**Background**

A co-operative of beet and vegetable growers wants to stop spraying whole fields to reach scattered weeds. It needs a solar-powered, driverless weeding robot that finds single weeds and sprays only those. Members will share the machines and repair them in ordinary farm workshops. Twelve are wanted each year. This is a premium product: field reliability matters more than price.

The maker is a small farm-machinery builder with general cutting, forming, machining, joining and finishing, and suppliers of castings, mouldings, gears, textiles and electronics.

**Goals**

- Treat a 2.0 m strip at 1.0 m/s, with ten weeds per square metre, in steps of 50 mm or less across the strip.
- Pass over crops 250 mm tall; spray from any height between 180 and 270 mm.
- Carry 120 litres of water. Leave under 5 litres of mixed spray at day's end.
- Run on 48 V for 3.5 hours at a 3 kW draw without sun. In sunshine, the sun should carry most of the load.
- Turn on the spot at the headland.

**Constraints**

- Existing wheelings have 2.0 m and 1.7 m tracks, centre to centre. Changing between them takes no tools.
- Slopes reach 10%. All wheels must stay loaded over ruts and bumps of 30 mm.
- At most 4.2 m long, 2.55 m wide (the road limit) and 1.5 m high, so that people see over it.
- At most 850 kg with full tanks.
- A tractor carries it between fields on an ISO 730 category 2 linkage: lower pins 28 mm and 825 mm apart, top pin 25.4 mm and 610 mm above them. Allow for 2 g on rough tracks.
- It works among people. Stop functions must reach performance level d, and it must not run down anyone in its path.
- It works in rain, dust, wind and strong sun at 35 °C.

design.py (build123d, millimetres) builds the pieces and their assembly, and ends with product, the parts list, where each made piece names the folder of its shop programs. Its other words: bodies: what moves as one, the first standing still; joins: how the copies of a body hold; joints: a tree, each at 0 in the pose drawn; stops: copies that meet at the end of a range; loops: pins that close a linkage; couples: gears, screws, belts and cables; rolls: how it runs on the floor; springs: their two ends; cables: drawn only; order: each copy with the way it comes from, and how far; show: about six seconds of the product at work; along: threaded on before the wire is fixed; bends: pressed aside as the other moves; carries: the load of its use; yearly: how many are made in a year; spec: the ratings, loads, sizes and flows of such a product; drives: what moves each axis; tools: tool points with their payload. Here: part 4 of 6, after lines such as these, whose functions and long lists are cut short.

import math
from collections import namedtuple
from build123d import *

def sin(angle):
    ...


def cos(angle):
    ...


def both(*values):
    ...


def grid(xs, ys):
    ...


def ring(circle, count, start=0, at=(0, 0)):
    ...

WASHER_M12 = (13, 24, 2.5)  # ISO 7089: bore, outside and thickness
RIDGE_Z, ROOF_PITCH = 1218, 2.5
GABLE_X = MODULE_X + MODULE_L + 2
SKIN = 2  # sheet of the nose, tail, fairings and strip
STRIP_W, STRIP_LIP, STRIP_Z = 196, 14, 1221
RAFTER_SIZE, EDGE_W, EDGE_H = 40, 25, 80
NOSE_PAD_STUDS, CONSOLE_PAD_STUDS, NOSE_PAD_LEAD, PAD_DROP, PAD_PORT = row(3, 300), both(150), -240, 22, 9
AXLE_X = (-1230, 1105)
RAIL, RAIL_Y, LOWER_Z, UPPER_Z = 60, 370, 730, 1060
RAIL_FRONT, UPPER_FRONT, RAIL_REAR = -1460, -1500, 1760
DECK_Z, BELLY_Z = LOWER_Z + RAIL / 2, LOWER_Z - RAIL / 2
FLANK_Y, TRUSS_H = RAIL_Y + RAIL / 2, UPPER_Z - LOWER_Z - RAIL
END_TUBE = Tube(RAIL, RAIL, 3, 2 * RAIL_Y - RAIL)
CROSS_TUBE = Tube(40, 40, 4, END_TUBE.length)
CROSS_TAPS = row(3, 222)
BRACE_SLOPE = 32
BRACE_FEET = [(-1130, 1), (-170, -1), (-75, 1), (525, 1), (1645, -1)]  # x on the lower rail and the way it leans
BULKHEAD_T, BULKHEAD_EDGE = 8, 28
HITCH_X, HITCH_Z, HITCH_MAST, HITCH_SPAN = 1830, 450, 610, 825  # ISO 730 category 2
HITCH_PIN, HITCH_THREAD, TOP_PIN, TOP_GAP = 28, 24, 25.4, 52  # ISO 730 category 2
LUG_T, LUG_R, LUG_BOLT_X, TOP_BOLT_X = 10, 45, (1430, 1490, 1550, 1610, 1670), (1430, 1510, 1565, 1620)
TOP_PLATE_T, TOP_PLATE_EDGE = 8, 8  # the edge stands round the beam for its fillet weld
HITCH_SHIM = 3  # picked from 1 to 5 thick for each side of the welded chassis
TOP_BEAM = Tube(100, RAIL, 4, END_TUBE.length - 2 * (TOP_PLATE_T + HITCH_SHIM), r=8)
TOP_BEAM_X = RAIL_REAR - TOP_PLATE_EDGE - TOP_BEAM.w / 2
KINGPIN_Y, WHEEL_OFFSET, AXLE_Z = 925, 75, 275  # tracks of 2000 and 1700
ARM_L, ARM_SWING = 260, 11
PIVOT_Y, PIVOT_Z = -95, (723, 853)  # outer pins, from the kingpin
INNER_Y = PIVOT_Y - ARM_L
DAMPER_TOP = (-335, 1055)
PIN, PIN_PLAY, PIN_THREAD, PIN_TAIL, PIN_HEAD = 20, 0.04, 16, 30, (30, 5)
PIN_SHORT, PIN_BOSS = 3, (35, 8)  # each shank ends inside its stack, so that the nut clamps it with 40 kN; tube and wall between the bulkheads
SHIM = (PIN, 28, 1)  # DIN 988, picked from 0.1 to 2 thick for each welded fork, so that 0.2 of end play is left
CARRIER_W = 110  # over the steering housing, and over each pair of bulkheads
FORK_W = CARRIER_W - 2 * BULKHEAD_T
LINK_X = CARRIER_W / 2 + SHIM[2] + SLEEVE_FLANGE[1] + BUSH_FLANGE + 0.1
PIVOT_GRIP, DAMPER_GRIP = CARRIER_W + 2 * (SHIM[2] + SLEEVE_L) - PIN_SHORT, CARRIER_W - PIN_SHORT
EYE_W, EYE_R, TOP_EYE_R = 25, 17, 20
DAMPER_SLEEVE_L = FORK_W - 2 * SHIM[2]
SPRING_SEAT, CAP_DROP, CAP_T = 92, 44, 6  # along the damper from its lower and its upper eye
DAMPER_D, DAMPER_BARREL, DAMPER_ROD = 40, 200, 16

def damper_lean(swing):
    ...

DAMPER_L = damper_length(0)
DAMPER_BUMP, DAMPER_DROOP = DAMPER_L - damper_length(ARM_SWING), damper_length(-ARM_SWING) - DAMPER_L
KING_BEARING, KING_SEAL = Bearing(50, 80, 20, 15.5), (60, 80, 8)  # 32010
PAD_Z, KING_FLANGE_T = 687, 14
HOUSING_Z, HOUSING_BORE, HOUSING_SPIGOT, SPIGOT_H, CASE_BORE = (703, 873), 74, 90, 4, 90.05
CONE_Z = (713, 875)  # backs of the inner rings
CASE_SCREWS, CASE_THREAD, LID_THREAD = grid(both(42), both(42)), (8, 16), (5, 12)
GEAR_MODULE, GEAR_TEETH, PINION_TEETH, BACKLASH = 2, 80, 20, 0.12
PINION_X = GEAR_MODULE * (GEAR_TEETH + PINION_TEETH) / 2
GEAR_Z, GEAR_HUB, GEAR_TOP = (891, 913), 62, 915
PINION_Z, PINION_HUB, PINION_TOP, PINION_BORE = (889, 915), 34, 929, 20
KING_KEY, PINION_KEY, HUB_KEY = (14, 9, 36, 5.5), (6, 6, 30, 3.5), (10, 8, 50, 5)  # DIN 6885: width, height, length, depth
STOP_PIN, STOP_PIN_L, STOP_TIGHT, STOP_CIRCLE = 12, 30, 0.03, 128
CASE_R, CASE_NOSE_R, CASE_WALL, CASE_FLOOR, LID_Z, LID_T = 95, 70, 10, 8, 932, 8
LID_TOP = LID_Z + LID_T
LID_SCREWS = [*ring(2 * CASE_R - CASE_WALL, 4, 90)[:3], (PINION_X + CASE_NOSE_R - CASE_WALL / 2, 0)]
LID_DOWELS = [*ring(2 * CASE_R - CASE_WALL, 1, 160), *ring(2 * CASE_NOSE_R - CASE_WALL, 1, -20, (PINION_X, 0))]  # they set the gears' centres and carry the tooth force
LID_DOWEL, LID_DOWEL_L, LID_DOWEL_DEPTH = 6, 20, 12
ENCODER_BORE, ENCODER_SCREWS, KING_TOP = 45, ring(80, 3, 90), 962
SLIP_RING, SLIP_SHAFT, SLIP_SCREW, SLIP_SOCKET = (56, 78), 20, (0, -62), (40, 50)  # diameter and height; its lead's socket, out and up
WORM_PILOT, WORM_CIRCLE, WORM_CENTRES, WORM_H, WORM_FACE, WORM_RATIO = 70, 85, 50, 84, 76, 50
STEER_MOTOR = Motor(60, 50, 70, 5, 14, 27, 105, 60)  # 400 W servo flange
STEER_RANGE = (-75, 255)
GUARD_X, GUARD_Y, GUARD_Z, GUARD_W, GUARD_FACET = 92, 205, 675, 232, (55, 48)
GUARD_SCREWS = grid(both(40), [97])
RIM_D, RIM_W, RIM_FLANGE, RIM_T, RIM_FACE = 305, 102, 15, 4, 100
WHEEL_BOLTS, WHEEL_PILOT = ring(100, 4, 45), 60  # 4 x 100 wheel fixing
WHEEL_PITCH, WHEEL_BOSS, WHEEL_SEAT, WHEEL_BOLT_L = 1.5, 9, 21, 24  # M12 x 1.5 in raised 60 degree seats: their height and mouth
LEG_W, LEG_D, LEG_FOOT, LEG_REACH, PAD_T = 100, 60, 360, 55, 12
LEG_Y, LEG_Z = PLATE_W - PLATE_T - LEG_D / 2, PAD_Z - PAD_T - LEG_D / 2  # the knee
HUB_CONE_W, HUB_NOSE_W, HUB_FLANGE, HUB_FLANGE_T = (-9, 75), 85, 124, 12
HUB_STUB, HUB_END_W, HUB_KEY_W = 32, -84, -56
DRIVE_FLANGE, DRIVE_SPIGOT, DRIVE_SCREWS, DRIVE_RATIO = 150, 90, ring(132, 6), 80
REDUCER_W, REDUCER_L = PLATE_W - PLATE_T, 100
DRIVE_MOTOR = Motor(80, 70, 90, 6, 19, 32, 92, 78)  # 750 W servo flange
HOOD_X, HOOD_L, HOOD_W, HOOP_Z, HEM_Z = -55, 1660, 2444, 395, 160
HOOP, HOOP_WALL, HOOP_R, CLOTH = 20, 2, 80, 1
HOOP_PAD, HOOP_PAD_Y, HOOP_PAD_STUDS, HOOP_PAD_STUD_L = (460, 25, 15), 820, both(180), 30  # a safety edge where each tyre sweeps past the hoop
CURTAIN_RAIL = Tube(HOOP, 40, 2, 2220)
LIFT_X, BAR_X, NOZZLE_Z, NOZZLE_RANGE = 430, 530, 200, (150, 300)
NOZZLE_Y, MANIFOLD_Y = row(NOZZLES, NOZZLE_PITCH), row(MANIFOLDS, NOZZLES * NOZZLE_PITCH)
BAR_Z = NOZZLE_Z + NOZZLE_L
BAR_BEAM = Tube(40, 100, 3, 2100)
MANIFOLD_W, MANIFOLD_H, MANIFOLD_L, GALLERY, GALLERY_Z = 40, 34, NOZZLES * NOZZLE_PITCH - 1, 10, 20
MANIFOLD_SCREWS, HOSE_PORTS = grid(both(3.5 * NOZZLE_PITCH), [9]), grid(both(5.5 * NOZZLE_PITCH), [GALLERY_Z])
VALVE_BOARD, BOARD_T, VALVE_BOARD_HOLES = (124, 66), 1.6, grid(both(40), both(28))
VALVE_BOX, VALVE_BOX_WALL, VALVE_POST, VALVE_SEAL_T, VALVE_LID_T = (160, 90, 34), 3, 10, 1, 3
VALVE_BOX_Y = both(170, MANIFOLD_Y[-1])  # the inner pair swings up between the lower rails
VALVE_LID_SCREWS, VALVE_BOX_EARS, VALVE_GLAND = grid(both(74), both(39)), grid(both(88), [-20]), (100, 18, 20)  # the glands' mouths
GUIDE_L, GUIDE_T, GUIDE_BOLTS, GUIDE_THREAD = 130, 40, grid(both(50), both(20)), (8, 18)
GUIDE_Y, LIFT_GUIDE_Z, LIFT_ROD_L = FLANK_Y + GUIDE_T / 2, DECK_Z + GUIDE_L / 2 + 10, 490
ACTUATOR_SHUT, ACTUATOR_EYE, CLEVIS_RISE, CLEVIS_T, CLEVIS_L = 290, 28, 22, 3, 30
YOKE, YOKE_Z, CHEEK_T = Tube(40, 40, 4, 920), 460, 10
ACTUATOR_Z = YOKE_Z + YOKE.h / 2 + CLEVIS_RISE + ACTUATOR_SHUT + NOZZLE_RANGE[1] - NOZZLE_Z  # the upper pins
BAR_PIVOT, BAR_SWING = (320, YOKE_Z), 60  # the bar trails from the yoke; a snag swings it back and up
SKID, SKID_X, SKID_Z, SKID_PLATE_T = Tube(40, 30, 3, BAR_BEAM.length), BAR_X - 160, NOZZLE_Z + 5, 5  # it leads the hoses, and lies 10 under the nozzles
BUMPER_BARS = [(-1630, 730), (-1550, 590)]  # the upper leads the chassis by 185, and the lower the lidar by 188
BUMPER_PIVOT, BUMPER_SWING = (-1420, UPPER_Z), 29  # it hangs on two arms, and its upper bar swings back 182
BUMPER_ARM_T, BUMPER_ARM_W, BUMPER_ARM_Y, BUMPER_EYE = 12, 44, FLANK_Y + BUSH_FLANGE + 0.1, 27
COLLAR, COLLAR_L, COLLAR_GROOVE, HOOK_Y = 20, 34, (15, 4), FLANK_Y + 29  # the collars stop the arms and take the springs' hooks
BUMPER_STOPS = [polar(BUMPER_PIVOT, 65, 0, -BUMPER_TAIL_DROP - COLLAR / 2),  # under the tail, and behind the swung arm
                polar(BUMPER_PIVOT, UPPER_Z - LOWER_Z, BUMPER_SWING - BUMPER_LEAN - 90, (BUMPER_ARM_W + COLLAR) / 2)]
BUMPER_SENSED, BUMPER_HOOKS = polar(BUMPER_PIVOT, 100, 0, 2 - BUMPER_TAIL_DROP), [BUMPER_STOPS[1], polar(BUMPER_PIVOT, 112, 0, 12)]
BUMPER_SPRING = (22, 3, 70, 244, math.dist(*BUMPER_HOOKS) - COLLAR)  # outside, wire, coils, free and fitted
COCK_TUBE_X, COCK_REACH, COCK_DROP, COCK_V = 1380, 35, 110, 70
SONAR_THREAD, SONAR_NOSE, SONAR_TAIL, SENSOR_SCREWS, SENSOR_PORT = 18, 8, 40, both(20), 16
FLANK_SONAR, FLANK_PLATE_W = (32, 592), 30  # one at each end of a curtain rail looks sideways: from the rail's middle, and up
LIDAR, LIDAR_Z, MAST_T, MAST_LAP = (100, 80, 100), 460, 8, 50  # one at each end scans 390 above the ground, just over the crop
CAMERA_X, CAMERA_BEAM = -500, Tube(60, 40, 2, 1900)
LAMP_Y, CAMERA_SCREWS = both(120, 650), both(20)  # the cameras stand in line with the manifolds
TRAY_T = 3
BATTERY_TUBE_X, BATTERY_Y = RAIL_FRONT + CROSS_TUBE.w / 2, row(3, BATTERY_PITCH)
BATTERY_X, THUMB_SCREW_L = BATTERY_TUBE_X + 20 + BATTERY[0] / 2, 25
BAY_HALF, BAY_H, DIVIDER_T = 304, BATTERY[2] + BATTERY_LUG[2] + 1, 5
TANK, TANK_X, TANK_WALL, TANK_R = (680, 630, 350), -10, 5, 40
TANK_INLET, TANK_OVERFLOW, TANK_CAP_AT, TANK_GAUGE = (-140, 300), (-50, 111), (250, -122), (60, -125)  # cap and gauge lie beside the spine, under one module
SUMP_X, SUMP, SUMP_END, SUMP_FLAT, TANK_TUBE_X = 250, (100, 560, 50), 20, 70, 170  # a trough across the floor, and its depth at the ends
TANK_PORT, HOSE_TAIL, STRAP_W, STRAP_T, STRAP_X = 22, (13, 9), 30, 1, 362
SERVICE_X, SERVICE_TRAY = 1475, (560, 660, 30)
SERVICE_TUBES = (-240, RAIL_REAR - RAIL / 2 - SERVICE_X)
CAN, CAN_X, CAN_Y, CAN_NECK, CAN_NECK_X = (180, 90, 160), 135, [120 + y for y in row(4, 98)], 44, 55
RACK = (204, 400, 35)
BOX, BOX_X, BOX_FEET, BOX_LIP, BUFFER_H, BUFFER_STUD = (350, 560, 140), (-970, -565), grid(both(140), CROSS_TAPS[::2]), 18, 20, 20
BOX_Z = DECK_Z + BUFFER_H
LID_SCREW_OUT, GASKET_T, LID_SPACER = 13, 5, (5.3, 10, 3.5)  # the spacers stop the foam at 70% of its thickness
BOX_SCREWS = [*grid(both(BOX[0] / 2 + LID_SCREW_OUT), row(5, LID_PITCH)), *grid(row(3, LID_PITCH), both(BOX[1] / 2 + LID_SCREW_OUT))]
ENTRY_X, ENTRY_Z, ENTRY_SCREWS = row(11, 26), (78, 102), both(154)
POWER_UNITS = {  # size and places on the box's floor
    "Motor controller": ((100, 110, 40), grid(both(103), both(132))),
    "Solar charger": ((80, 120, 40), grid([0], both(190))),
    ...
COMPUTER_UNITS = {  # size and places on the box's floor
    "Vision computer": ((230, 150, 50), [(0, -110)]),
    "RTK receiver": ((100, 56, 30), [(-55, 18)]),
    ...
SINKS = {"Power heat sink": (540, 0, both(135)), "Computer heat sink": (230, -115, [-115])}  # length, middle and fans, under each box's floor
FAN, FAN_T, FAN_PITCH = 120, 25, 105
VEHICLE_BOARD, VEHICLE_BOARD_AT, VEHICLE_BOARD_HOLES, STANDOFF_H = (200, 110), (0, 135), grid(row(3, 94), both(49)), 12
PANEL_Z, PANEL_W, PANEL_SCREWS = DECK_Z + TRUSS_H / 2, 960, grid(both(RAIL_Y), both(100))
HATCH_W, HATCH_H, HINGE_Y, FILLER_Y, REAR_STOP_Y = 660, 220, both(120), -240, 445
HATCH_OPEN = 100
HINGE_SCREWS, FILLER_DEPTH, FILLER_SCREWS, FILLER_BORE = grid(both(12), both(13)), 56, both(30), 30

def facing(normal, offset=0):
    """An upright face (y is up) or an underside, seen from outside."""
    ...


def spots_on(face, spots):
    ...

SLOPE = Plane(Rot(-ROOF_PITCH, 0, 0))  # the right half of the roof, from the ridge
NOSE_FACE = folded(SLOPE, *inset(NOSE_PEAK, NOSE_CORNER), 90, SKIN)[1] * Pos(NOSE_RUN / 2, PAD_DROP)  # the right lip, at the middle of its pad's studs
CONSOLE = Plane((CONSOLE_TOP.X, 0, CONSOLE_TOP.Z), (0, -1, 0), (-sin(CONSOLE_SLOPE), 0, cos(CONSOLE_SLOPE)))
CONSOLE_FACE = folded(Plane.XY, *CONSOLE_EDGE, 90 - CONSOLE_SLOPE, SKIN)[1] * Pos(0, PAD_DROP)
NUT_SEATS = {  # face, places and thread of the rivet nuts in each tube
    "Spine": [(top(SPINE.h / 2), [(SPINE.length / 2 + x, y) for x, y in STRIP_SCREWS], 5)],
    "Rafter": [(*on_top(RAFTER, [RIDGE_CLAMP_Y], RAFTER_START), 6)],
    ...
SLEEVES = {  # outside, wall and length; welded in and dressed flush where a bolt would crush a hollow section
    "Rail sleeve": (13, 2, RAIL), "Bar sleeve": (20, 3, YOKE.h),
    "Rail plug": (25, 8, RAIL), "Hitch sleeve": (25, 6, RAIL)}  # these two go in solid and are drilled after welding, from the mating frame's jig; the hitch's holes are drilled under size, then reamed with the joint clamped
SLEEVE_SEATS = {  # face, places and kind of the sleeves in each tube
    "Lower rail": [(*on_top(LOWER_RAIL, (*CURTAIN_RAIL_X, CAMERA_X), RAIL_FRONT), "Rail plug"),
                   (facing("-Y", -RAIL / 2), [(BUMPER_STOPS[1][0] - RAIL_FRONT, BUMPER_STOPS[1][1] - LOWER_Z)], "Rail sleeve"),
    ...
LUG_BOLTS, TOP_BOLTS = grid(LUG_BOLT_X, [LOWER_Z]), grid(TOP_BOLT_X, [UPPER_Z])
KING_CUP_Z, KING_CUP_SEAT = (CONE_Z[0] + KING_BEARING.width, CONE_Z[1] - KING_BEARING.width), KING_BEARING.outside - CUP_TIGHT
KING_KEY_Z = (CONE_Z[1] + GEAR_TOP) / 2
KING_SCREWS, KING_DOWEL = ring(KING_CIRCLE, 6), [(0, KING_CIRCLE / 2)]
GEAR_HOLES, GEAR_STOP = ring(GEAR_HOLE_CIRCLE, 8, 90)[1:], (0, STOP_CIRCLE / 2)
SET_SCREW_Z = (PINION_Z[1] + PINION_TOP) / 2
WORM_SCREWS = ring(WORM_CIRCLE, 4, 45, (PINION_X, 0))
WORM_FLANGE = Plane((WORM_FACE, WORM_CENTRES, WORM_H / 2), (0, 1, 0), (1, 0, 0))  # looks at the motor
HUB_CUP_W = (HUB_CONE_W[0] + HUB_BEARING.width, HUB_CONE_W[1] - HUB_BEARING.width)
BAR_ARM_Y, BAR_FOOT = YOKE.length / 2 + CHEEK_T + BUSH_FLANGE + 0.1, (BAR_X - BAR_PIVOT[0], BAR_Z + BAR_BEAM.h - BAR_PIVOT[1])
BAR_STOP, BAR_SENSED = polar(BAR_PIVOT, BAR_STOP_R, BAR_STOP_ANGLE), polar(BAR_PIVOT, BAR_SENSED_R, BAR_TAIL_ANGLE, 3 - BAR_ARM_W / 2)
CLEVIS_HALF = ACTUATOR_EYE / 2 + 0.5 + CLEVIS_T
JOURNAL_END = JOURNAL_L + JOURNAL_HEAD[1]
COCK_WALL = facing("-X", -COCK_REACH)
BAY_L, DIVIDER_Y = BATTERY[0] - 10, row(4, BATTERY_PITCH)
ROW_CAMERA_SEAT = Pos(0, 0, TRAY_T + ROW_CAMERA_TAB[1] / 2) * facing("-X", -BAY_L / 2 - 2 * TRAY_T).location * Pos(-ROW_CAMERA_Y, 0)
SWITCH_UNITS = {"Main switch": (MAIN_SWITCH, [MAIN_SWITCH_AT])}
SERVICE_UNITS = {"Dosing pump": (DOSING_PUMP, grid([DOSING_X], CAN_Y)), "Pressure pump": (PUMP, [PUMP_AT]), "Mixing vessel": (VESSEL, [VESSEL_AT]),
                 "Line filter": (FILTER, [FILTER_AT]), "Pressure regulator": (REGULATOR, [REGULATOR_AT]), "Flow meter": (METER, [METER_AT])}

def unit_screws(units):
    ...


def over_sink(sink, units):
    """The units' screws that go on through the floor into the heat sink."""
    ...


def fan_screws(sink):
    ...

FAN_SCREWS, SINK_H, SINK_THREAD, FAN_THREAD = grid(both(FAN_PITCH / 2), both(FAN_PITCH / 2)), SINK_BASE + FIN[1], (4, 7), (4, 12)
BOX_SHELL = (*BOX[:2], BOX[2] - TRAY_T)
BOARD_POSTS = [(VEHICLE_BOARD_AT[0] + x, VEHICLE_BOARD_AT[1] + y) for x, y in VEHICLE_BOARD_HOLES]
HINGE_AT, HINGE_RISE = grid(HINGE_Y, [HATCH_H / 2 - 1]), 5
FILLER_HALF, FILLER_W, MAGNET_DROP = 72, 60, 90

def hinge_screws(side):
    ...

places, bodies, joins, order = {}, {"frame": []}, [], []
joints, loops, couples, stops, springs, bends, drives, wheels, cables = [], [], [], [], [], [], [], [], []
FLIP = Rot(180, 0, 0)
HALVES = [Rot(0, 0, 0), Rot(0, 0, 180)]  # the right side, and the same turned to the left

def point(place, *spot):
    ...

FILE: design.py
def heading(place, *way):
    return [round(v, 6) for v in Vector(point(place, *Vector(*way).normalized() * 1000)) * 0.001 - place.position * 0.001]


def along(start, x_dir, z_dir=(0, 0, 1)):
    return Plane(start, x_dir, z_dir).location


def fit(name, place, body):
    places.setdefault(name, []).append(place)
    bodies.setdefault(body, []).append(copy := f"{name}-{len(places[name])}")
    return copy


def put(group, name, spots, way=(0, 0, 1), travel=60, body="frame"):
    """Fits one copy or a list of them; way is where each comes from, in its own axes."""
    many = spots if isinstance(spots, list) else [spots]
    copies, moves = [fit(name, place, body) for place in many], {}
    for copy, place in zip(copies, many):
        moves.setdefault(tuple(round(v, 4) for v in heading(place, *way)), []).append(copy)
    group += [{"put": names, "from": list(source), "travel": travel} for source, names in moves.items()]
    return copies if isinstance(spots, list) else copies[0]


def put_unit(group, place, parts, way=(0, 0, 1), travel=60):
    """The parts of one bought unit: (name, body) or (name, body, own place)."""
    copies = [fit(name, *(own or [place]), body) for name, body, *own in parts]
    group.append({"put": copies, "from": heading(place, *way), "travel": travel})
    return copies


def put_group(group, name, built, way, travel):
    group += [{"group": name, "steps": built}, {"put": ["@" + name], "from": list(way), "travel": travel}]


def join(how, first, second):
    """Joins each of first to each of second."""
    joins.extend([a, b, how] for a in (first if isinstance(first, list) else [first]) for b in (second if isinstance(second, list) else [second]))


def at(place, spots, z=0):
    return [place * Pos(*spot) * Pos(0, 0, z) for spot in spots]


def screws(group, name, spots, body="frame", room=5):
    """Machine screws that have no lock nut go in with threadlocker."""
    return put(group, name, spots, travel=float(name.rpartition("x")[2]) + room, body=body)


def bolts(group, name, spots, grip, body="frame", room=5):
    """Through bolts with their lock nuts."""
    screws(group, name, spots, body, room)
    for place in spots:
        put(group, "Lock nut " + name.split()[-1].partition("x")[0], place * Pos(0, 0, -grip) * FLIP, travel=25, body=body)


def put_tube(group, name, spots, *way, body="frame", used=slice(None)):
    """A tube with its sleeves, and with rivet nuts in the holes that are used."""
    tubes = put(group, name, spots, *way, body=body)
    for tube, place in zip(tubes, spots) if isinstance(spots, list) else [(tubes, spots)]:
        for face, seats, kind in SLEEVE_SEATS.get(name, ()):
            join("weld", tube, put(group, kind, at(place * face.location, seats), travel=SLEEVES[kind][2] + 5, body=body))
        for face, seats, d in NUT_SEATS.get(name, ()):
            join("crimp", tube, put(group, f"Rivet nut M{d}", at(place * face.location, seats[used]), travel=20, body=body))
    return tubes


def clinch_nuts(group, d, sheet, spots):
    """Pressed into the far side of a sheet whose near face the spots are on."""
    join("press", sheet, put(group, f"Clinch nut M{d}", [spot * Pos(0, 0, -TRAY_T) * FLIP for spot in spots], travel=5))


def hinge(name, on, moves, place, axis, **more):
    joints.append({"name": name, "type": "hinge", "on": on, "moves": moves, "at": point(place, 0, 0, 0), "axis": heading(place, *axis), **more})


def slide(name, on, moves, place, axis, **more):
    hinge(name, on, moves, place, axis, **more)
    joints[-1]["type"] = "slide"


def cross_tube(x, under=False):
    return along((x, -CROSS_TUBE.length / 2, DECK_Z - CROSS_TUBE.h / 2), (0, 1, 0), (0, 0, -1 if under else 1))


def on_flank(side, y, x=0, z=0):
    """A place on an upright face that looks outward, y from the middle."""
    return facing("+Y" if side > 0 else "-Y", side * y).location * Pos(-side * x, z)


def across(side, y, thickness):
    """For a plate drawn in x and z, whose inner face lies y from the middle."""
    return facing("-Y", side * (y + thickness / 2) + thickness / 2).location


def guide_block(place):
    """A bushed block, bolted from behind its tube."""
    guide = put(order, "Guide block", place, (0, 1, 0))
    bushes = put(order, "Guide bush", [place * end * Pos(0, 0, GUIDE_L / 2) for end in (Pos(), FLIP)], travel=25)
    join("press", guide, bushes)
    screws(order, "Cap screw M8x75", spots_on(Plane(place * facing("-Y", -GUIDE_T / 2 - RAIL).location), [(x, z) for z, x in GUIDE_BOLTS]))


BAY = Pos(BATTERY_X, 0, DECK_Z + TRAY_T)
MASTS = [facing(normal, x + way * (FORK_W / 2 - MAST_T)).location for normal, x, way in zip(("-X", "+X"), AXLE_X, (-1, 1))]


def fit_chassis():
    """One TIG weldment, then the hitch."""
    chassis, sides = [], both(RAIL_Y)
    lower, outer = [put_tube(chassis, "Lower rail", Pos(RAIL_FRONT, sides[0], LOWER_Z))], slice(None, None, 2)

    def cross(xs, used, under=False):
        return put_tube(chassis, "Cross tube", [cross_tube(x, under) for x in xs], used=used)

    battery = put_tube(chassis, "Battery tube", cross_tube(BATTERY_TUBE_X))
    tank = cross([TANK_X + x for x in both(STRAP_X)], outer) + cross([TANK_X + x for x in both(TANK_TUBE_X)], slice(0))
    others = cross([x + foot for x in BOX_X for foot, _ in BOX_FEET[::2]] + [SERVICE_X + SERVICE_TUBES[0]], outer) + cross([COCK_TUBE_X], outer, True)
    others.append(put_tube(chassis, "End tube", along((RAIL_REAR - RAIL / 2, -END_TUBE.length / 2, LOWER_Z), (0, 1, 0)), (0, 0, 1), 80))
    lower.append(put_tube(chassis, "Lower rail", Pos(RAIL_FRONT, sides[1], LOWER_Z), (0, 1, 0)))
    join("weld", [battery, *tank, *others], lower)
    pairs = [put(chassis, name, [facing("+X", x + shift).location for shift in (-CARRIER_W / 2, FORK_W / 2)], (0, 1, 0), 80)
             for name, x in zip(("Front bulkhead", "Bulkhead"), AXLE_X)]
    plates = pairs[0] + pairs[1]
    join("weld", plates, lower)
    for plate, mast in zip((plates[0], plates[-1]), MASTS):
        join("weld", plate, put(chassis, "Lidar mast", mast, (0, -1, 0), 100))
    join("weld", put(chassis, "Tank cradle", Pos(TANK_X, 0, DECK_Z)), tank)
    upper, posts = [], []
    for y, rail in zip(sides, lower):
        web = [put_tube(chassis, "Lift post", along((LIFT_X, y, DECK_Z), (0, 0, 1), (0, 1, 0)), (1, 0, 0)),
               put_tube(chassis, "End post", along((RAIL_REAR - RAIL / 2, y, DECK_Z), (0, 0, 1), (1, 0, 0)), (1, 0, 0))]
        for x, lean in BRACE_FEET:
            place = along((x, y, DECK_Z), (lean * cos(BRACE_SLOPE), 0, sin(BRACE_SLOPE)), (-lean * sin(BRACE_SLOPE), 0, cos(BRACE_SLOPE)))
            web.append(put(chassis, "Brace", place, (sin(BRACE_SLOPE), 0, cos(BRACE_SLOPE)), 300))
        upper.append(put_tube(chassis, "Upper rail", Pos(UPPER_FRONT, y, UPPER_Z), (0, 0, 1), 80))
        join("weld", web, [rail, upper[-1]])
        posts.append(web[0])
    join("weld", plates, upper)
    tray = put(chassis, "Battery tray", BAY * Pos(0, 0, -TRAY_T), (-1, 0, 0), 300)
    guides = put(chassis, "Battery guide", [BAY * facing("-Y", y + DIVIDER_T / 2).location for y in DIVIDER_Y], (-1, 0, 0), 300)
    join("weld", tray, [battery, *pairs[0]])
    join("weld", guides, [tray, put(chassis, "Battery keeper", BAY * Pos(0, 0, BAY_H), (-1, 0, 0), 300)])
    lift_tube = Pos(0, 0, ACTUATOR_Z + CLEVIS_RISE + CROSS_TUBE.h - DECK_Z) * cross_tube(LIFT_X, True)
    join("weld", put_tube(chassis, "Cross tube", lift_tube, (0, 0, -1), 200, used=outer), posts)
    for x, pair in zip(AXLE_X, pairs):
        for half, rails in zip(HALVES[::-1], zip(lower, upper)):
            join("weld", put(chassis, "Outrigger", Pos(x, 0) * half, (0, 1, 0), 100), [*pair, *rails])
            join("weld", put(chassis, "Pivot boss", at(Pos(x, 0) * half * facing("+X", -FORK_W / 2).location, grid([KINGPIN_Y + INNER_Y], PIVOT_Z)), (1, 0, 0)), pair)
    order.extend(chassis)

    built = []
    beam = put(built, "Top beam", along((TOP_BEAM_X, -TOP_BEAM.length / 2, UPPER_Z), (0, 1, 0)))
    for side in (-1, 1):
        plate = put(built, "Top beam plate", facing("-Y", (side * (TOP_BEAM.length + TOP_PLATE_T) + TOP_PLATE_T) / 2).location, (0, 0, -side))
        cheek = put(built, "Top link cheek", facing("-Y", (side * (TOP_GAP + LUG_T) + LUG_T) / 2).location * Pos(HITCH_X, HITCH_Z + HITCH_MAST), (1, 0, 0))
        join("weld", beam, [plate, cheek])  # MAG fillets
    put_group(order, "top beam", built, (0, 0, 1), 100)

    for side in (-1, 1):  # fitted class 10.9 bolts and full-height class 10 nuts, drawn to 50 kN; the holes are reamed with the joint clamped, and its faces are masked
        built, face = [], FLANK_Y + LUG_T
        join("weld", put(built, "Hitch lug", across(side, FLANK_Y, LUG_T)), put(built, "Hitch doubler", across(side, FLANK_Y - LUG_T, LUG_T), (0, 0, side)))
        put_group(order, f"hitch lug {(side + 3) // 2}", built, (0, side, 0), 60)
        put(order, "Hitch backing plate", across(side, FLANK_Y - RAIL - TOP_PLATE_T, TOP_PLATE_T), (0, 0, side))
        put(order, "Hitch shim", across(side, FLANK_Y - RAIL - HITCH_SHIM, HITCH_SHIM), (0, 1, 0), 80)
        for spots, shim in ((LUG_BOLTS, 0), (TOP_BOLTS, HITCH_SHIM)):
            bolts(order, "Fitted bolt M12x100", [on_flank(side, face, *spot) for spot in spots], RAIL + LUG_T + shim + TOP_PLATE_T)
        put(order, "Lower link pin", on_flank(side, face, HITCH_X, HITCH_Z))
        put(order, "Link pin nut", on_flank(side, face - 2 * LUG_T, HITCH_X, HITCH_Z) * FLIP)


def bearing(group, size, place, housing, outer, inner):
    cup, cone = put_unit(group, place, [(size + " bearing cup", outer), (size + " bearing cone", inner)], travel=45)
    join("press", cup, housing)
    return cone


def key_place(shaft, key, z):
    return facing("+X", shaft / 2 - key[3]).location * Pos(0, z) * Rot(0, 0, 90)


AXLE = Pos(0, 0, AXLE_Z) * facing("+Y").location
DRIVE = AXLE * Pos(0, 0, REDUCER_W - REDUCER_L)
WORM_BOX = Pos(PINION_X, 0, LID_TOP)
STEER = WORM_BOX * WORM_FLANGE.location * Rot(0, 180, 0)

def build_leg(name, corner):
    """The welded leg with its kingpin, hub, reducer and motor."""
    leg, wheel, rotor, axle, built, hub = name + " leg", name + " wheel", name + " drive rotor", corner * AXLE, [], []
    tube = put(built, "Leg tube", corner * along((0, LEG_Y, LEG_FOOT + LEG_D / 2), (0, 0, 1), (0, 1, 0)), body=leg)
    arm = put(built, "Leg arm", corner * along((0, LEG_Y, LEG_Z), (0, 1, 0)), body=leg)
    plate = put(built, "Leg plate", axle * Pos(0, 0, REDUCER_W), body=leg)
    pad = put(built, "Leg pad", corner * Pos(0, 0, PAD_Z), body=leg)
    join("weld", arm, [tube, pad, put(built, "Leg cap", corner * Pos(0, 0, LEG_Z) * facing("+Y", LEG_REACH).location, body=leg)])  # MAG fillets
    join("weld", tube, plate)
    join("press", pad, put(built, "Dowel 8x20", corner * Pos(*KING_DOWEL[0], PAD_Z - 10), body=leg))
    kingpin = put(built, "Kingpin", corner, body=leg)
    screws(built, "Countersunk screw M8x25", at(corner, KING_SCREWS, PAD_Z + KING_FLANGE_T), leg)

    housing = put(hub, "Hub housing", axle, body=leg)
    cones = [bearing(hub, "Hub", axle * Pos(0, 0, w) * way, housing, leg, wheel) for w, way in zip(HUB_CUP_W, (FLIP, Pos()))]
    join("press", housing, put(hub, "Hub seal", axle * Pos(0, 0, HUB_NOSE_W) * FLIP, (0, 0, -1), body=leg))
    join("press", put(hub, "Hub", axle, travel=160, body=wheel), cones[1])
    put(hub, "Hub nut", axle * Pos(0, 0, HUB_CONE_W[0]) * FLIP, body=wheel)
    put(hub, "Hub key", axle * key_place(HUB_STUB, HUB_KEY, HUB_KEY_W), body=wheel)
    put_group(built, name + " hub", hub, heading(axle, 0, 0, 1), 80)

    _, carrier, sun = put_unit(built, axle * Pos(0, 0, REDUCER_W), [("Reducer housing", leg), ("Reducer carrier", wheel), ("Reducer sun", rotor, corner * DRIVE * FLIP)], (0, 0, -1))
    screws(built, "Cap screw M8x40", [place * FLIP for place in at(axle, DRIVE_SCREWS, REDUCER_W - 12)], leg)
    motor = put_unit(built, corner * DRIVE, [("Drive stator", leg), ("Drive rotor", rotor), ("Drive brake", leg), ("Drive encoder", leg)], (0, 0, -1))
    screws(built, "Cap screw M6x20", [place * FLIP for place in at(corner * DRIVE, ring(DRIVE_MOTOR.circle, 4, 45), -8)], leg)

    hinge(wheel, leg, wheel, axle, (0, 0, 1))
    hinge(rotor, leg, rotor, axle, (0, 0, 1))
    couples.append({"follows": rotor, "drive": wheel, "ratio": DRIVE_RATIO, "between": [sun, carrier], "unit": True})
    drives.append({"joint": wheel, "by": motor[:2], "rated": 175, "peak": 400, "speed": 210, "brake": True})
    return built, kingpin


def build_head(name, corner, end):
    """The steering head round a finished leg; end is +1 if the corner's +x points to the nearer end of the robot."""
    head, leg, shaft, rotor = name + " head", name + " leg", name + " pinion", name + " steering rotor"
    built, gear_group, lid_group = [], [], []
    case = corner * Rot(0, 0, 90 - 90 * end)
    housing = put(built, "Steering housing", corner, body=head)
    cones = [bearing(built, "Kingpin", corner * Pos(0, 0, z) * way, housing, head, leg) for z, way in zip(KING_CUP_Z, (FLIP, Pos()))]
    join("press", housing, put(built, "Kingpin seal", corner * Pos(0, 0, HOUSING_Z[0] + 1), (0, 0, -1), body=head))
    leg_steps, kingpin = build_leg(name, corner)
    put_group(built, leg, leg_steps, (0, 0, -1), 280)
    join("press", kingpin, cones[0])
    put(built, "Kingpin key", corner * key_place(KING_BEARING.bore, KING_KEY, KING_KEY_Z), body=leg)
    join("press", put(built, "Gear case", case, travel=100, body=head), put(built, "Dowel 6x20", at(case, LID_DOWELS, LID_Z - LID_DOWEL_DEPTH), travel=20, body=head))
    screws(built, "Countersunk screw M8x20", at(case, CASE_SCREWS, HOUSING_Z[1] + CASE_FLOOR), head)
    gear = put(gear_group, "Steering gear", corner, body=leg)
    join("press", gear, put(gear_group, "Dowel 12x30", corner * Pos(*GEAR_STOP, GEAR_Z[1] - 1 - STOP_PIN_L), (0, 0, -1), 30, leg))
    put_group(built, name + " gear", gear_group, (0, 0, 1), 100)
    put(built, "Kingpin nut", corner * Pos(0, 0, GEAR_TOP), body=leg)

    put(lid_group, "Gear lid", case, body=head)
    mesh = Rot(0, 0, 180 / PINION_TEETH)
    _, worm_wheel, worm = put_unit(lid_group, case * WORM_BOX, [("Worm housing", head), ("Worm wheel", shaft, case * WORM_BOX * mesh),
                                                                ("Worm", rotor, case * WORM_BOX * WORM_FLANGE.location * Rot(0, 0, 180))], travel=70)
    screws(lid_group, "Cap screw M8x20", [place * FLIP for place in at(case, WORM_SCREWS, LID_Z)], head)
    motor = put_unit(lid_group, case * STEER, [("Steering stator", head), ("Steering rotor", rotor)], (0, 0, -1))
    screws(lid_group, "Cap screw M5x16", [place * FLIP for place in at(case * STEER, ring(STEER_MOTOR.circle, 4, 45), -8)], head)
    pinion = put(lid_group, "Pinion", case * Pos(PINION_X, 0) * mesh, (0, 0, -1), body=shaft)
    screws(lid_group, "Set screw M6x6", [case * Pos(PINION_X, 0, SET_SCREW_Z) * mesh * facing("+Y", PINION_BORE / 2 + 6).location], shaft)
    put_group(built, name + " gear lid", lid_group, (0, 0, 1), 90)  # on flange sealant
    screws(built, "Cap screw M5x16", at(case, LID_SCREWS, LID_TOP), head)
    join("clamp", kingpin, put_unit(built, case * Pos(0, 0, LID_TOP), [("Encoder housing", head), ("Encoder sleeve", leg)])[1])
    screws(built, "Cap screw M4x10", at(case, ENCODER_SCREWS, LID_TOP + 3), head)
    plug = put(built, "Kingpin plug", corner * Pos(0, 0, KING_TOP), travel=20, body=leg)
    join("press", plug, [kingpin, put_unit(built, case * Pos(0, 0, KING_TOP), [("Slip ring housing", head), ("Slip ring rotor", leg)])[1]])
    screws(built, "Cap screw M4x10", at(case, [SLIP_SCREW], LID_TOP + 3), head)
    put(built, "Steering guard", corner * Pos(end * GUARD_X, 0), (0, 1, 0), body=head)
    screws(built, "Button screw M6x10", at(corner * Pos(end * GUARD_X, 0), GUARD_SCREWS, LID_TOP + SKIN), head)

    hinge(name + " steering", head, leg, corner * Pos(0, 0, CONE_Z[0]), (0, 0, 1), range=sorted(-end * angle for angle in STEER_RANGE))
    hinge(shaft, head, shaft, case * WORM_BOX, (0, 0, 1))
    hinge(rotor, head, rotor, case * STEER, (0, 0, 1))
    couples.append({"follows": shaft, "drive": name + " steering", "ratio": -GEAR_TEETH / PINION_TEETH, "between": [pinion, gear]})
    couples.append({"follows": rotor, "drive": shaft, "ratio": WORM_RATIO, "between": [worm, worm_wheel], "unit": True})
    drives.append({"joint": name + " steering", "by": motor, "rated": 155, "peak": 400, "speed": 90})
    return built


def fit_pin(name, place, grip, body, way=1):
    """The shims slip in from above, or from below if way is -1."""
    seat, shim = (grip + PIN_SHORT) / 2, CARRIER_W / 2 - (BULKHEAD_T + SHIM[2]) * (name == "Damper pin")
    put(order, "Shim ring", [place * half * facing("+X", shim).location for half in HALVES], (0, way, 0), 45, body)
    put(order, name, place * facing("+X", seat).location, travel=grip + PIN_TAIL + 5, body=body)
    put(order, "Washer M16", place * facing("-X", -seat).location, travel=30, body=body)
    put(order, "Lock nut M16", place * facing("-X", -seat - 3).location, travel=30, body=body)


def fit_corner(name, corner, end):
    head, damper, rod, arms = name + " head", name + " damper", name + " damper rod", [name + " lower arm", name + " upper arm"]
    for arm, z in zip(arms, PIVOT_Z):
        built, middle = [], corner * Pos(0, INNER_Y + ARM_L / 2, z)
        tube = put(built, "Arm tube", middle * Pos(-LINK_X, 0), body=arm)
        faces = [middle * half * facing("+X", LINK_X).location for half in HALVES]
        links = put(built, "Arm link", faces, body=arm)
        join("weld", tube, links)
        for link, face in zip(links, faces):
            join("press", link, put(built, "Arm bush", [place * FLIP for place in at(face, grid(both(ARM_L / 2), [0]))], travel=15, body=arm))
        for y, body in ((INNER_Y, "frame"), (PIVOT_Y, head)):
            put(built, "Pivot sleeve", [corner * Pos(0, y, z) * half * facing("+X", CARRIER_W / 2 + SHIM[2]).location for half in HALVES], (0, 0, -1), 20, body)
        put_group(order, arm, built, heading(corner, 0, 1, 0), 80)
        fit_pin("Pivot pin", corner * Pos(0, INNER_Y, z), PIVOT_GRIP, "frame")

    built, foot, crown = [], corner * Pos(0, PIVOT_Y, PIVOT_Z[1]), corner * Pos(0, *DAMPER_TOP)
    strut = foot * Rot(damper_lean(0), 0, 0)
    barrel, piston, rubber = put_unit(built, strut, [("Damper body", damper), ("Damper rod", rod), ("Bump rubber", rod)])
    spring = put(built, "Suspension spring", strut * Pos(0, 0, SPRING_SEAT), travel=220, body=damper)
    put(built, "Spring cap", strut * Pos(0, 0, DAMPER_L - CAP_DROP), body=rod)
    top_eye = put(built, "Damper eye", strut * Pos(0, 0, DAMPER_L), body=rod)
    for bush, holder, place, body in (("Damper foot bush", barrel, foot, damper), ("Damper top bush", top_eye, crown, rod)):
        join("press", holder, put(built, bush, place * facing("+X").location, travel=30, body=body))
    put(built, "Damper sleeve", crown * facing("+X", -DAMPER_SLEEVE_L / 2).location)
    put(built, "Damper spacer", [crown * half * facing("+X", EYE_W / 2 + 0.1).location for half in HALVES], travel=40)
    put_group(order, damper, built, (0, 0, 1), 260)
    fit_pin("Damper pin", crown, DAMPER_GRIP, "frame")

    put_group(order, head, build_head(name, corner, end), heading(corner, 0, 1, 0), 450)
    for z, way in zip(PIVOT_Z, (1, -1)):
        fit_pin("Pivot pin", corner * Pos(0, PIVOT_Y, z), PIVOT_GRIP, head, way)
    _, tyre = put_unit(order, corner * AXLE * Pos(0, 0, WHEEL_OFFSET), [("Rim", name + " wheel"), ("Tyre", name + " wheel")], travel=250)
    put(order, "Wheel bolt", at(corner * AXLE, WHEEL_BOLTS, RIM_FACE + WHEEL_BOSS), travel=WHEEL_BOLT_L + 5, body=name + " wheel")
    wheels.append([name + " wheel", tyre])

    hinge(name + " suspension", "frame", arms[0], corner * Pos(0, INNER_Y, PIVOT_Z[0]), (1, 0, 0), range=both(ARM_SWING))
    hinge(name + " lower pivot", arms[0], head, corner * Pos(0, PIVOT_Y, PIVOT_Z[0]), (1, 0, 0), range=both(ARM_SWING))
    hinge(arms[1], "frame", arms[1], corner * Pos(0, INNER_Y, PIVOT_Z[1]), (1, 0, 0), range=both(ARM_SWING))
    hinge(damper, head, damper, foot, (1, 0, 0), range=[damper_lean(swing) - damper_lean(0) for swing in both(ARM_SWING)])
    slide(rod, damper, rod, strut * Pos(0, 0, DAMPER_BARREL), (0, 0, 1), range=[-DAMPER_BUMP, DAMPER_DROOP])
    loops.extend({"between": pair, "at": point(place, 0, 0, 0), "axis": [1, 0, 0]} for pair, place in (([arms[1], head], foot), ([rod, "frame"], crown)))
    stops.extend({"joint": name + " suspension", "at": swing, "between": [piston, barrel]} for swing in both(ARM_SWING))
    bends.append([rubber, barrel])
    springs.append({"copy": spring, "from": [damper, point(strut, 0, 0, SPRING_SEAT)], "to": [rod, point(strut, 0, 0, DAMPER_L - CAP_DROP)]})


CORNERS = {f"{where} {hand}": (Pos(x, side * KINGPIN_Y) * Rot(0, 0, 90 - 90 * side), way * side)
           for where, x, way in zip(("front", "rear"), AXLE_X, (-1, 1)) for hand, side in (("left", -1), ("right", 1))}
TANK_AT, SERVICE = Pos(TANK_X, 0, DECK_Z + SKIN), Pos(SERVICE_X, 0, DECK_Z + TRAY_T)
POWER_BOX, COMPUTER_BOX = (Pos(x, 0, BOX_Z) for x in BOX_X)
KEEPER = BAY * Pos(0, 0, BAY_H + TRAY_T)
REAR_PANEL = Pos(0, 0, PANEL_Z) * facing("+X", RAIL_REAR).location
FILLER = REAR_PANEL * Pos(FILLER_Y, 0) * Rot(0, 180, 0)
OUTLET = TANK_AT * Pos(SUMP_X, 0, -SUMP[2]) * FLIP * Rot(0, 0, -90)


def fit_units(group, sheet, floor, units, sink=None):
    """Units that stand over a heat sink are screwed through the floor into it, and give it their heat through their bases."""
    cooled = over_sink(sink, units) if sink else []
    others = at(floor, [spot for spot in unit_screws(units) if spot not in cooled])
    clinch_nuts(group, 4, sheet, others)
    if sink:
        put(group, sink, floor * Pos(0, 0, -TRAY_T), (0, 0, -1))
    for name, (_, spots) in units.items():
        put(group, name, at(floor, spots), travel=150)
    screws(group, "Cap screw M4x8", [spot * Pos(0, 0, 3) for spot in others])
    if sink:
        screws(group, "Cap screw M4x12", at(floor, cooled, 3))
        put(group, "Fan", [spot * FLIP for spot in at(floor, grid([0], SINKS[sink][2]), -TRAY_T - SINK_H)])
        screws(group, "Cap screw M4x35", [spot * FLIP for spot in at(floor, fan_screws(sink), -TRAY_T - SINK_H - FAN_T)])


def fit_trough(group, name, side, place, size):
    """Its two flat sides are TIG-welded in, without a break, and the seams tried with water."""
    shell = put(group, name, place)
    sides = put(group, side, [place * half * facing("+X", size[0] / 2 - TRAY_T).location for half in HALVES])
    join("weld", shell, sides)
    return [shell, *sides]


def stop_button(group, place):
    put_unit(group, place, [("Stop button body", "frame"), ("Stop button head", "frame")])
    put(group, "Stop button nut", place * Pos(0, 0, -SKIN) * FLIP)


def fit_tanks():
    """The tank holds clean water. Its coupling, the cans and the filter stand just behind the rear hatch."""
    built, end = [], TANK_AT * facing("+X", TANK[0] / 2).location
    tank = put(built, "Tank", TANK_AT)
    fittings = [put(built, "Tank fitting", end * Pos(*TANK_INLET)), put(built, "Sump elbow", OUTLET)]
    join("weld", tank, [*fittings, put(built, "Overflow fitting", TANK_AT * Pos(*TANK_OVERFLOW, TANK[2]))])  # spin-welded
    join("weld", tank, put(built, "Tank cap", TANK_AT * Pos(*TANK_CAP_AT, TANK[2])))  # only the neck is welded, and the cap unscrews from it
    put(built, "Level sensor", TANK_AT * Pos(*TANK_GAUGE, TANK[2]), travel=310)
    put_group(order, "tank", built, (0, 0, 1), 430)
    put(order, "Tank strap", at(TANK_AT, grid([0], CROSS_TAPS[::2])), travel=TANK[2] + 10)
    screws(order, "Cap screw M8x20", at(TANK_AT, grid(both(STRAP_X), CROSS_TAPS[::2]), STRAP_T))

    built = []
    tray, *_ = fit_trough(built, "Service tray", "Tray side", SERVICE * Pos(0, 0, -TRAY_T), SERVICE_TRAY)
    join("weld", tray, put(built, "Can rack", SERVICE * Pos(CAN_X, sum(CAN_Y) / 4)))
    fit_units(built, tray, SERVICE, SERVICE_UNITS)
    order.extend([{"group": "service tray", "steps": built}, {"put": ["@service tray"], "path": [[0, 0, 10], [600, 0, 0]]}])
    for x, path in zip(SERVICE_TUBES, ([[0, 0, 370]], [[0, 0, 60], [400, 0, 0]])):  # the front pair comes down between the units, the rear one in under the top beam
        order.append({"put": [fit("Cap screw M8x20", place, "frame") for place in at(SERVICE, grid([x], CROSS_TAPS[::2]))], "path": path})
    cans = [fit("Concentrate can", place, "frame") for place in at(SERVICE, grid([CAN_X], CAN_Y))]
    order.append({"put": cans, "path": [[0, 0, RACK[2] + 5], [300, 0, 0]]})
    join("rests", cans, tray)

    built, outside = [], REAR_PANEL * Pos(0, 0, SKIN)
    panel = put(built, "Rear panel", REAR_PANEL)
    bracket = put(built, "Filler bracket", FILLER)
    join("weld", panel, bracket)
    join("glue", bracket, put(built, "Magnet", FILLER * Pos(0, -MAGNET_DROP)))
    mouth = FILLER * Pos(0, 0, FILLER_DEPTH) * FLIP * Rot(0, 0, 90)
    put(built, "Refill coupling", mouth, travel=130)
    bolts(built, "Button screw M5x16", at(mouth, grid(FILLER_SCREWS, [0]), 5), 5 + SKIN)
    stop_button(built, outside * Pos(REAR_STOP_Y, 0))
    hatch = put(built, "Hatch", REAR_PANEL, body="hatch")
    join("glue", hatch, put(built, "Magnet", REAR_PANEL * Pos(FILLER_Y, -MAGNET_DROP), body="hatch"))
    leaves = [put_unit(built, outside * Pos(*spot), [("Hinge upper leaf", "frame"), ("Hinge lower leaf", "hatch")]) for spot in HINGE_AT]
    for body, side in (("frame", 1), ("hatch", -1)):
        bolts(built, "Cap screw M4x12", at(outside, hinge_screws(side), 4), 4 + SKIN, body)
    put_group(order, "rear panel", built, (1, 0, 0), 150)
    screws(order, "Button screw M5x16", at(outside, PANEL_SCREWS))
    hinge("hatch", "frame", "hatch", outside * Pos(*HINGE_AT[0], HINGE_RISE), (-1, 0, 0), range=[0, HATCH_OPEN], holds_by=leaves[0])
    stops.extend({"joint": "hatch", "at": angle, "between": pair} for angle, pair in ((0, [hatch, bracket]), (HATCH_OPEN, leaves[0])))


def fit_boxes():
    fit_units(order, "Battery keeper-1", KEEPER, SWITCH_UNITS)
    for name, box, units, sink in zip(("Power box", "Computer box"), (POWER_BOX, COMPUTER_BOX), (POWER_UNITS, COMPUTER_UNITS), SINKS):
        built, floor = [], box * Pos(0, 0, TRAY_T)
        put(order, "Rubber mount", at(box, BOX_FEET, -BUFFER_H))
        shell, *sides = fit_trough(built, name, "Box side", box, BOX_SHELL)
        flange = put(built, "Box flange", box * Pos(0, 0, BOX_SHELL[2]))
        join("weld", flange, [shell, *sides])
        walls = [box * half * facing("+Y", BOX[1] / 2).location * Pos(0, sum(ENTRY_Z) / 2) for half in HALVES]
        clinch_nuts(built, 5, flange, at(box, BOX_SCREWS, BOX[2]))
        clinch_nuts(built, 5, shell, [spot for wall in walls for spot in at(wall, grid(ENTRY_SCREWS, [0]))])
        fit_units(built, shell, floor, units, sink)
        if units is COMPUTER_UNITS:
            put(built, "Standoff", at(floor, BOARD_POSTS))
            put(built, "Vehicle board", floor * Pos(*VEHICLE_BOARD_AT, STANDOFF_H), travel=150)
            screws(built, "Pan screw M3x6", at(floor, BOARD_POSTS, STANDOFF_H + BOARD_T))
        for wall in walls:
            put(built, "Entry plate", wall)
            screws(built, "Cap screw M5x16", at(wall, grid(ENTRY_SCREWS, [0]), 8))
        put_group(order, name.lower(), built, (0, 0, 1), 400)
        screws(order, "Cap screw M8x10", at(floor, BOX_FEET))
        put(order, "Lid gasket", box * Pos(0, 0, BOX[2]))
        put(order, "Lid spacer", at(box, BOX_SCREWS, BOX[2]), travel=10)
        put(order, "Box lid", box * Pos(0, 0, BOX[2] + LID_SPACER[2]))
        screws(order, "Button screw M5x12", at(box, BOX_SCREWS, BOX[2] + LID_SPACER[2] + SKIN))


BAR = Pos(BAR_X, 0, BAR_Z)
MANIFOLD_AT = [BAR * Pos(-(BAR_BEAM.w + MANIFOLD_W) / 2, y) for y in MANIFOLD_Y]
MANIFOLD_FRONT = facing("-X", -MANIFOLD_W / 2).location
VALVE_BOX_AT = [BAR * facing("+X", BAR_BEAM.w / 2).location * Pos(y, BAR_BEAM.h / 2) for y in VALVE_BOX_Y]
ACTUATOR_AT = [Pos(LIFT_X, y, ACTUATOR_Z) * Rot(0, 0, 0 if y > 0 else 180) * FLIP for y in CROSS_TAPS[::2]]
YOKE_TOP, CHEEK_Y = Pos(LIFT_X, 0, YOKE_Z + YOKE.h / 2), YOKE.length / 2 + CHEEK_T
BAR_SWITCH_AT = on_flank(1, YOKE.length / 2, *BAR_SENSED) * FLIP


def fit_lift():
    """Two rods guide the yoke, and two actuators set its height."""
    built = []
    yoke = put_tube(built, "Yoke", along((LIFT_X, -YOKE.length / 2, YOKE_Z), (0, 1, 0)), body="yoke")
    join("weld", yoke, [put(built, "Yoke cheek", across(side, YOKE.length / 2, CHEEK_T), (0, 0, -side), body="yoke") for side in (-1, 1)])
    put(built, "Bar switch", BAR_SWITCH_AT, travel=CHEEK_T + 5, body="yoke")
    put(built, "Clevis", [YOKE_TOP * Pos(0, y) * Rot(0, 0, 90) for y in CROSS_TAPS[::2]], body="yoke")
    screws(built, "Hex bolt M8x20", at(YOKE_TOP, grid([0], CROSS_TAPS[::2]), CLEVIS_T), "yoke", 40)
    for half in HALVES:
        guide_block(Pos(LIFT_X, 0, LIFT_GUIDE_Z) * half * Pos(0, GUIDE_Y))
    put(order, "Lift rod", at(YOKE_TOP, grid([0], both(GUIDE_Y))), travel=LIFT_ROD_L, body="yoke")
    put_group(order, "yoke", built, (0, 0, -1), 120)
    seats = [spot * FLIP for spot in at(YOKE_TOP, grid([0], both(GUIDE_Y)), -YOKE.h)]
    put(order, "Washer M12", seats, travel=25, body="yoke")
    screws(order, "Hex bolt M12x60", [seat * Pos(0, 0, WASHER_M12[2]) for seat in seats], "yoke")
    put(order, "Clevis", [place * Pos(0, 0, -CLEVIS_RISE) * Rot(0, 0, 90) for place in ACTUATOR_AT])
    screws(order, "Hex bolt M8x20", [place * Pos(0, 0, CLEVIS_T - CLEVIS_RISE) for place in ACTUATOR_AT], room=40)
    out, halves = NOZZLE_RANGE[1] - NOZZLE_Z, []
    for place in ACTUATOR_AT:
        halves += put_unit(order, place, [("Actuator housing", "frame"), ("Actuator rod", "yoke", place * Pos(0, 0, out))])
        order[-1] = {"put": halves[-2:], "path": [[0, -math.copysign(40, place.position.Y), 0], [120, 0, 0]]}
        for z, body in ((0, "frame"), (ACTUATOR_SHUT + out, "yoke")):
            bolts(order, "Cap screw M6x45", [Pos(place.position) * facing("+X", CLEVIS_HALF).location * Pos(0, -z)], 2 * CLEVIS_HALF, body)
    slide("lift", "frame", "yoke", YOKE_TOP * Pos(0, GUIDE_Y), (0, 0, 1), range=[z - NOZZLE_Z for z in NOZZLE_RANGE])
    stops.extend({"joint": "lift", "at": z - NOZZLE_Z, "between": halves[:2]} for z in NOZZLE_RANGE)
    drives.append({"joint": "lift", "by": halves[:2], "rated": 750, "peak": 1000, "speed": 12})  # the second actuator runs in step and gives as much again

def fit_spray_bar():
    """Its weight keeps it on its stops. What meets the skid swings it back and up, off its switch, and it drops again behind."""
    built, sides = [], (-1, 1)
    beam = put_tube(built, "Bar beam", BAR * along((0, -BAR_BEAM.length / 2, BAR_BEAM.h / 2), (0, 1, 0)), body="bar")
    plates = [put(built, "Skid plate", across(side, BAR_BEAM.length / 2, SKID_PLATE_T) * Pos(BAR_X, BAR_Z), (0, 0, -side), body="bar") for side in sides]
    join("weld", plates, [beam, put(built, "Skid", along((SKID_X, -SKID.length / 2, SKID_Z), (0, 1, 0)), body="bar")])
    arms = put(built, "Bar arm", [across(side, BAR_ARM_Y, BUMPER_ARM_T) * Pos(*BAR_PIVOT) for side in sides], (0, 1, 0), body="bar")
    join("weld", beam, arms)
    for arm, side in zip(arms, sides):
        join("press", arm, put(built, "Pivot bush", on_flank(side, BAR_ARM_Y, *BAR_PIVOT) * FLIP, travel=15, body="bar"))
    for k, place in enumerate(MANIFOLD_AT):
        bank = []
        put(bank, "Manifold", place, body="bar")
        put(bank, "Gallery plug", [place * half * facing("+Y", MANIFOLD_L / 2).location * Pos(0, GALLERY_Z) for half in HALVES], travel=15, body="bar")
        put(bank, "Hose barb", at(place * MANIFOLD_FRONT, HOSE_PORTS), travel=15, body="bar")
        put(bank, "Nozzle", [spot * FLIP for spot in at(place, grid([0], NOZZLE_Y))], travel=10, body="bar")
        put(bank, "Valve", at(place, grid([0], NOZZLE_Y), MANIFOLD_H), travel=30, body="bar")
        built += [{"group": f"valve bank {k + 1}", "steps": bank}, {"put": [f"@valve bank {k + 1}"], "path": [[0, 0, 25], [-180, 0, 0]]}]
        screws(built, "Cap screw M5x55", at(place * MANIFOLD_FRONT, MANIFOLD_SCREWS), "bar")
    for place in VALVE_BOX_AT:  # each bank's board lies in a sealed box behind the beam
        put(built, "Valve box", place, body="bar")
        screws(built, "Cap screw M5x16", at(place, VALVE_BOX_EARS, 4), "bar")
        put(built, "Valve board", place * Pos(0, 0, VALVE_POST), body="bar")
        screws(built, "Pan screw M3x6", at(place, VALVE_BOARD_HOLES, VALVE_POST + BOARD_T), "bar", 30)
        put(built, "Valve box seal", place * Pos(0, 0, VALVE_BOX[2]), body="bar")
        put(built, "Valve box lid", place * Pos(0, 0, VALVE_BOX[2] + VALVE_SEAL_T), body="bar")
        screws(built, "Cap screw M4x12", at(place, VALVE_LID_SCREWS, VALVE_BOX[2] + VALVE_SEAL_T + VALVE_LID_T), "bar")
    put_group(order, "spray bar", built, (1, 0, 0), 260)
    for side in sides:
        put(order, "Bumper journal", on_flank(side, CHEEK_Y, *BAR_PIVOT), travel=25, body="yoke")
        bolts(order, "Hex bolt M12x50", [on_flank(side, CHEEK_Y + JOURNAL_END, *BAR_PIVOT)], JOURNAL_END + CHEEK_T, "yoke")
        collar = put(order, "Stop collar", on_flank(side, CHEEK_Y, *BAR_STOP), body="yoke")
        bolts(order, "Cap screw M8x60", [on_flank(side, CHEEK_Y + COLLAR_L, *BAR_STOP)], COLLAR_L + CHEEK_T, "yoke")
    hinge("breakaway", "yoke", "bar", on_flank(-1, CHEEK_Y, *BAR_PIVOT), (0, 0, 1), range=[0, BAR_SWING])
    stops.extend({"joint": "breakaway", "at": angle, "between": [arms[1], collar]} for angle in (0, BAR_SWING))


CAMERA_AT = Pos(CAMERA_X, 0, BELLY_Z - CAMERA_BEAM.h)
BUMPER_SWITCH_AT = [on_flank(side, FLANK_Y - RAIL, *BUMPER_SENSED) * FLIP for side in (-1, 1)]
COCK_BRACKET = Pos(COCK_TUBE_X, 0, DECK_Z - CROSS_TUBE.h) * HALVES[1]
COCK_AT, ROW_CAMERA_AT = COCK_BRACKET * COCK_WALL.location * Pos(0, -COCK_V), BAY * Pos(0, 0, BAY_H) * ROW_CAMERA_SEAT


def hang(tube, xs):
    """Bolts tubes under the lower rails by their top wall."""
    bolts(order, "Cap screw M8x75", [Pos(x, y, BELLY_Z - tube.wall) * FLIP for x, y in grid(xs, both(RAIL_Y))], tube.wall + RAIL, room=tube.h)


def fit_sensors():
    built = []
    put(built, "Camera beam", CAMERA_AT * along((0, -CAMERA_BEAM.length / 2, CAMERA_BEAM.h / 2), (0, 1, 0)))
    for name, ys in (("Weed camera", MANIFOLD_Y), ("Work lamp", LAMP_Y)):
        put(built, name, [spot * FLIP for spot in at(CAMERA_AT, grid([0], ys))])
        screws(built, "Cap screw M5x12", at(CAMERA_AT, [(0, y + shift) for y in ys for shift in CAMERA_SCREWS], CAMERA_BEAM.wall), room=CAMERA_BEAM.h)
    put_group(order, "camera beam", built, (0, 0, -1), 60)
    hang(CAMERA_BEAM, [CAMERA_X])

    built = []
    put(built, "Cock bracket", COCK_BRACKET)
    for group, name, wall in ((built, "Tank cock", COCK_AT), (order, "Row camera", ROW_CAMERA_AT)):
        put(group, name, wall)
        screws(group, "Button screw M5x10", [spot * FLIP for spot in at(wall, grid([0], SENSOR_SCREWS), -TRAY_T)])
    put_group(order, "tank cock", built, (0, 0, -1), 60)
    screws(order, "Hex bolt M8x20", [spot * FLIP for spot in at(COCK_BRACKET, grid([0], CROSS_TAPS[::2]), -TRAY_T)])
    for mast in MASTS:
        put(order, "Lidar", mast * Pos(0, LIDAR_Z, MAST_T))
        screws(order, "Button screw M5x16", [mast * Pos(0, LIDAR_Z + z) * FLIP for z in SENSOR_SCREWS])


def fit_bumper():
    """It swings on one axis across the robot, so a push anywhere along it turns the nearer arm off its switch; 60 N start it."""
    built, sides, outer = [], (-1, 1), BUMPER_ARM_Y + BUMPER_ARM_T
    arms = put(built, "Bumper arm", [across(side, BUMPER_ARM_Y, BUMPER_ARM_T) * Pos(*BUMPER_PIVOT) for side in sides], body="bumper")
    join("weld", put(built, "Bumper", [Pos(x, 0, z) * Rot(0, -90, 0) for x, z in BUMPER_BARS], body="bumper"), arms)
    for arm, side in zip(arms, sides):
        join("press", arm, put(built, "Pivot bush", on_flank(side, BUMPER_ARM_Y, *BUMPER_PIVOT) * FLIP, travel=15, body="bumper"))
        put(built, "Stop collar", on_flank(side, outer, *BUMPER_HOOKS[1]), body="bumper")
        screws(built, "Cap screw M8x45", [on_flank(side, outer + COLLAR_L, *BUMPER_HOOKS[1])], "bumper")
    put(order, "Bumper switch", BUMPER_SWITCH_AT, travel=RAIL + 5)
    put_group(order, "bumper", built, (-1, 0, 0), 250)
    for side in sides:
        put(order, "Bumper journal", on_flank(side, FLANK_Y, *BUMPER_PIVOT), travel=25)
        put(order, "Washer M12", on_flank(side, FLANK_Y - RAIL, *BUMPER_PIVOT) * FLIP, travel=25)
        bolts(order, "Hex bolt M12x100", [on_flank(side, FLANK_Y + JOURNAL_END, *BUMPER_PIVOT)], JOURNAL_END + RAIL + WASHER_M12[2])
        collars = put(order, "Stop collar", [on_flank(side, FLANK_Y, *spot) for spot in BUMPER_STOPS])
        for spot, rise in zip(BUMPER_STOPS, (120, -120)):  # the nuts come past the battery bay, from above and from below
            bolts(order, "Cap screw M8x110", [on_flank(side, FLANK_Y + COLLAR_L, *spot)], COLLAR_L + RAIL)
            order[-1] = {"put": order[-1]["put"], "path": [[0, -side * 20, 0], [0, 0, rise]]}
        fixed, moving = (Vector(x, side * HOOK_Y, z) for x, z in BUMPER_HOOKS)
        line = along(fixed, (0, side, 0), moving - fixed) * Pos(0, 0, COLLAR / 2)
        spring = put(order, "Bumper spring", line, (1, 0, 0))
        springs.append({"copy": spring, "from": ["frame", point(line, 0, 0, 0)], "to": ["bumper", point(line, 0, 0, BUMPER_SPRING[4])]})
    hinge("bumper", "frame", "bumper", on_flank(-1, FLANK_Y, *BUMPER_PIVOT), (0, 0, 1), range=[0, BUMPER_SWING])
    stops.extend({"joint": "bumper", "at": angle, "between": [arms[1], collar]} for angle, collar in zip((0, BUMPER_SWING), collars))


RIDGE = Pos(0, 0, RIDGE_Z)
ROOF = [half * RIDGE * SLOPE.location for half in HALVES]  # the left one is turned round
EAVES = [RIDGE * Rot(-side * ROOF_PITCH, 0, 0) for side in (1, -1)]  # these keep +x
HOOD = [Pos(HOOD_X, 0) * half for half in HALVES]
PANEL = RIDGE * CONSOLE.location
STRIP_TOP = Pos(0, 0, STRIP_Z + SKIN)
RIGHT_LIP = Plane(RIDGE * NOSE_FACE)
LEFT_LIP = along(*(Vector(x, -y, z) for x, y, z in (RIGHT_LIP.origin, -RIGHT_LIP.x_dir, RIGHT_LIP.z_dir)))
PADS = {"Nose pad left": (LEFT_LIP, NOSE_PAD_STUDS, -NOSE_PAD_LEAD), "Console pad": (PANEL * CONSOLE_FACE, CONSOLE_PAD_STUDS, 0),
        "Nose pad right": (RIGHT_LIP.location, NOSE_PAD_STUDS, NOSE_PAD_LEAD)}  # place, studs and lead

TRACK_AT = [slope * Pos(x, KINGPIN_Y, -SKIN - EDGE_H) * half for slope in ROOF for x, half in zip(both(GABLE_X + EDGE_W / 2), HALVES[::-1])]
FLANK_X = (HOOD_L - HOOP) / 2
FLANK_AT = [half * on_flank(side, CURTAIN_RAIL.length / 2, FLANK_X + FLANK_SONAR[0], FLANK_SONAR[1]) * FLIP for half in HOOD for side in (-1, 1)]
HOOP_PAD_AT = [half * facing("+X", HOOD_L / 2 + CLOTH).location * Pos(y, HOOP_Z) for half in HOOD for y in both(HOOP_PAD_Y)]
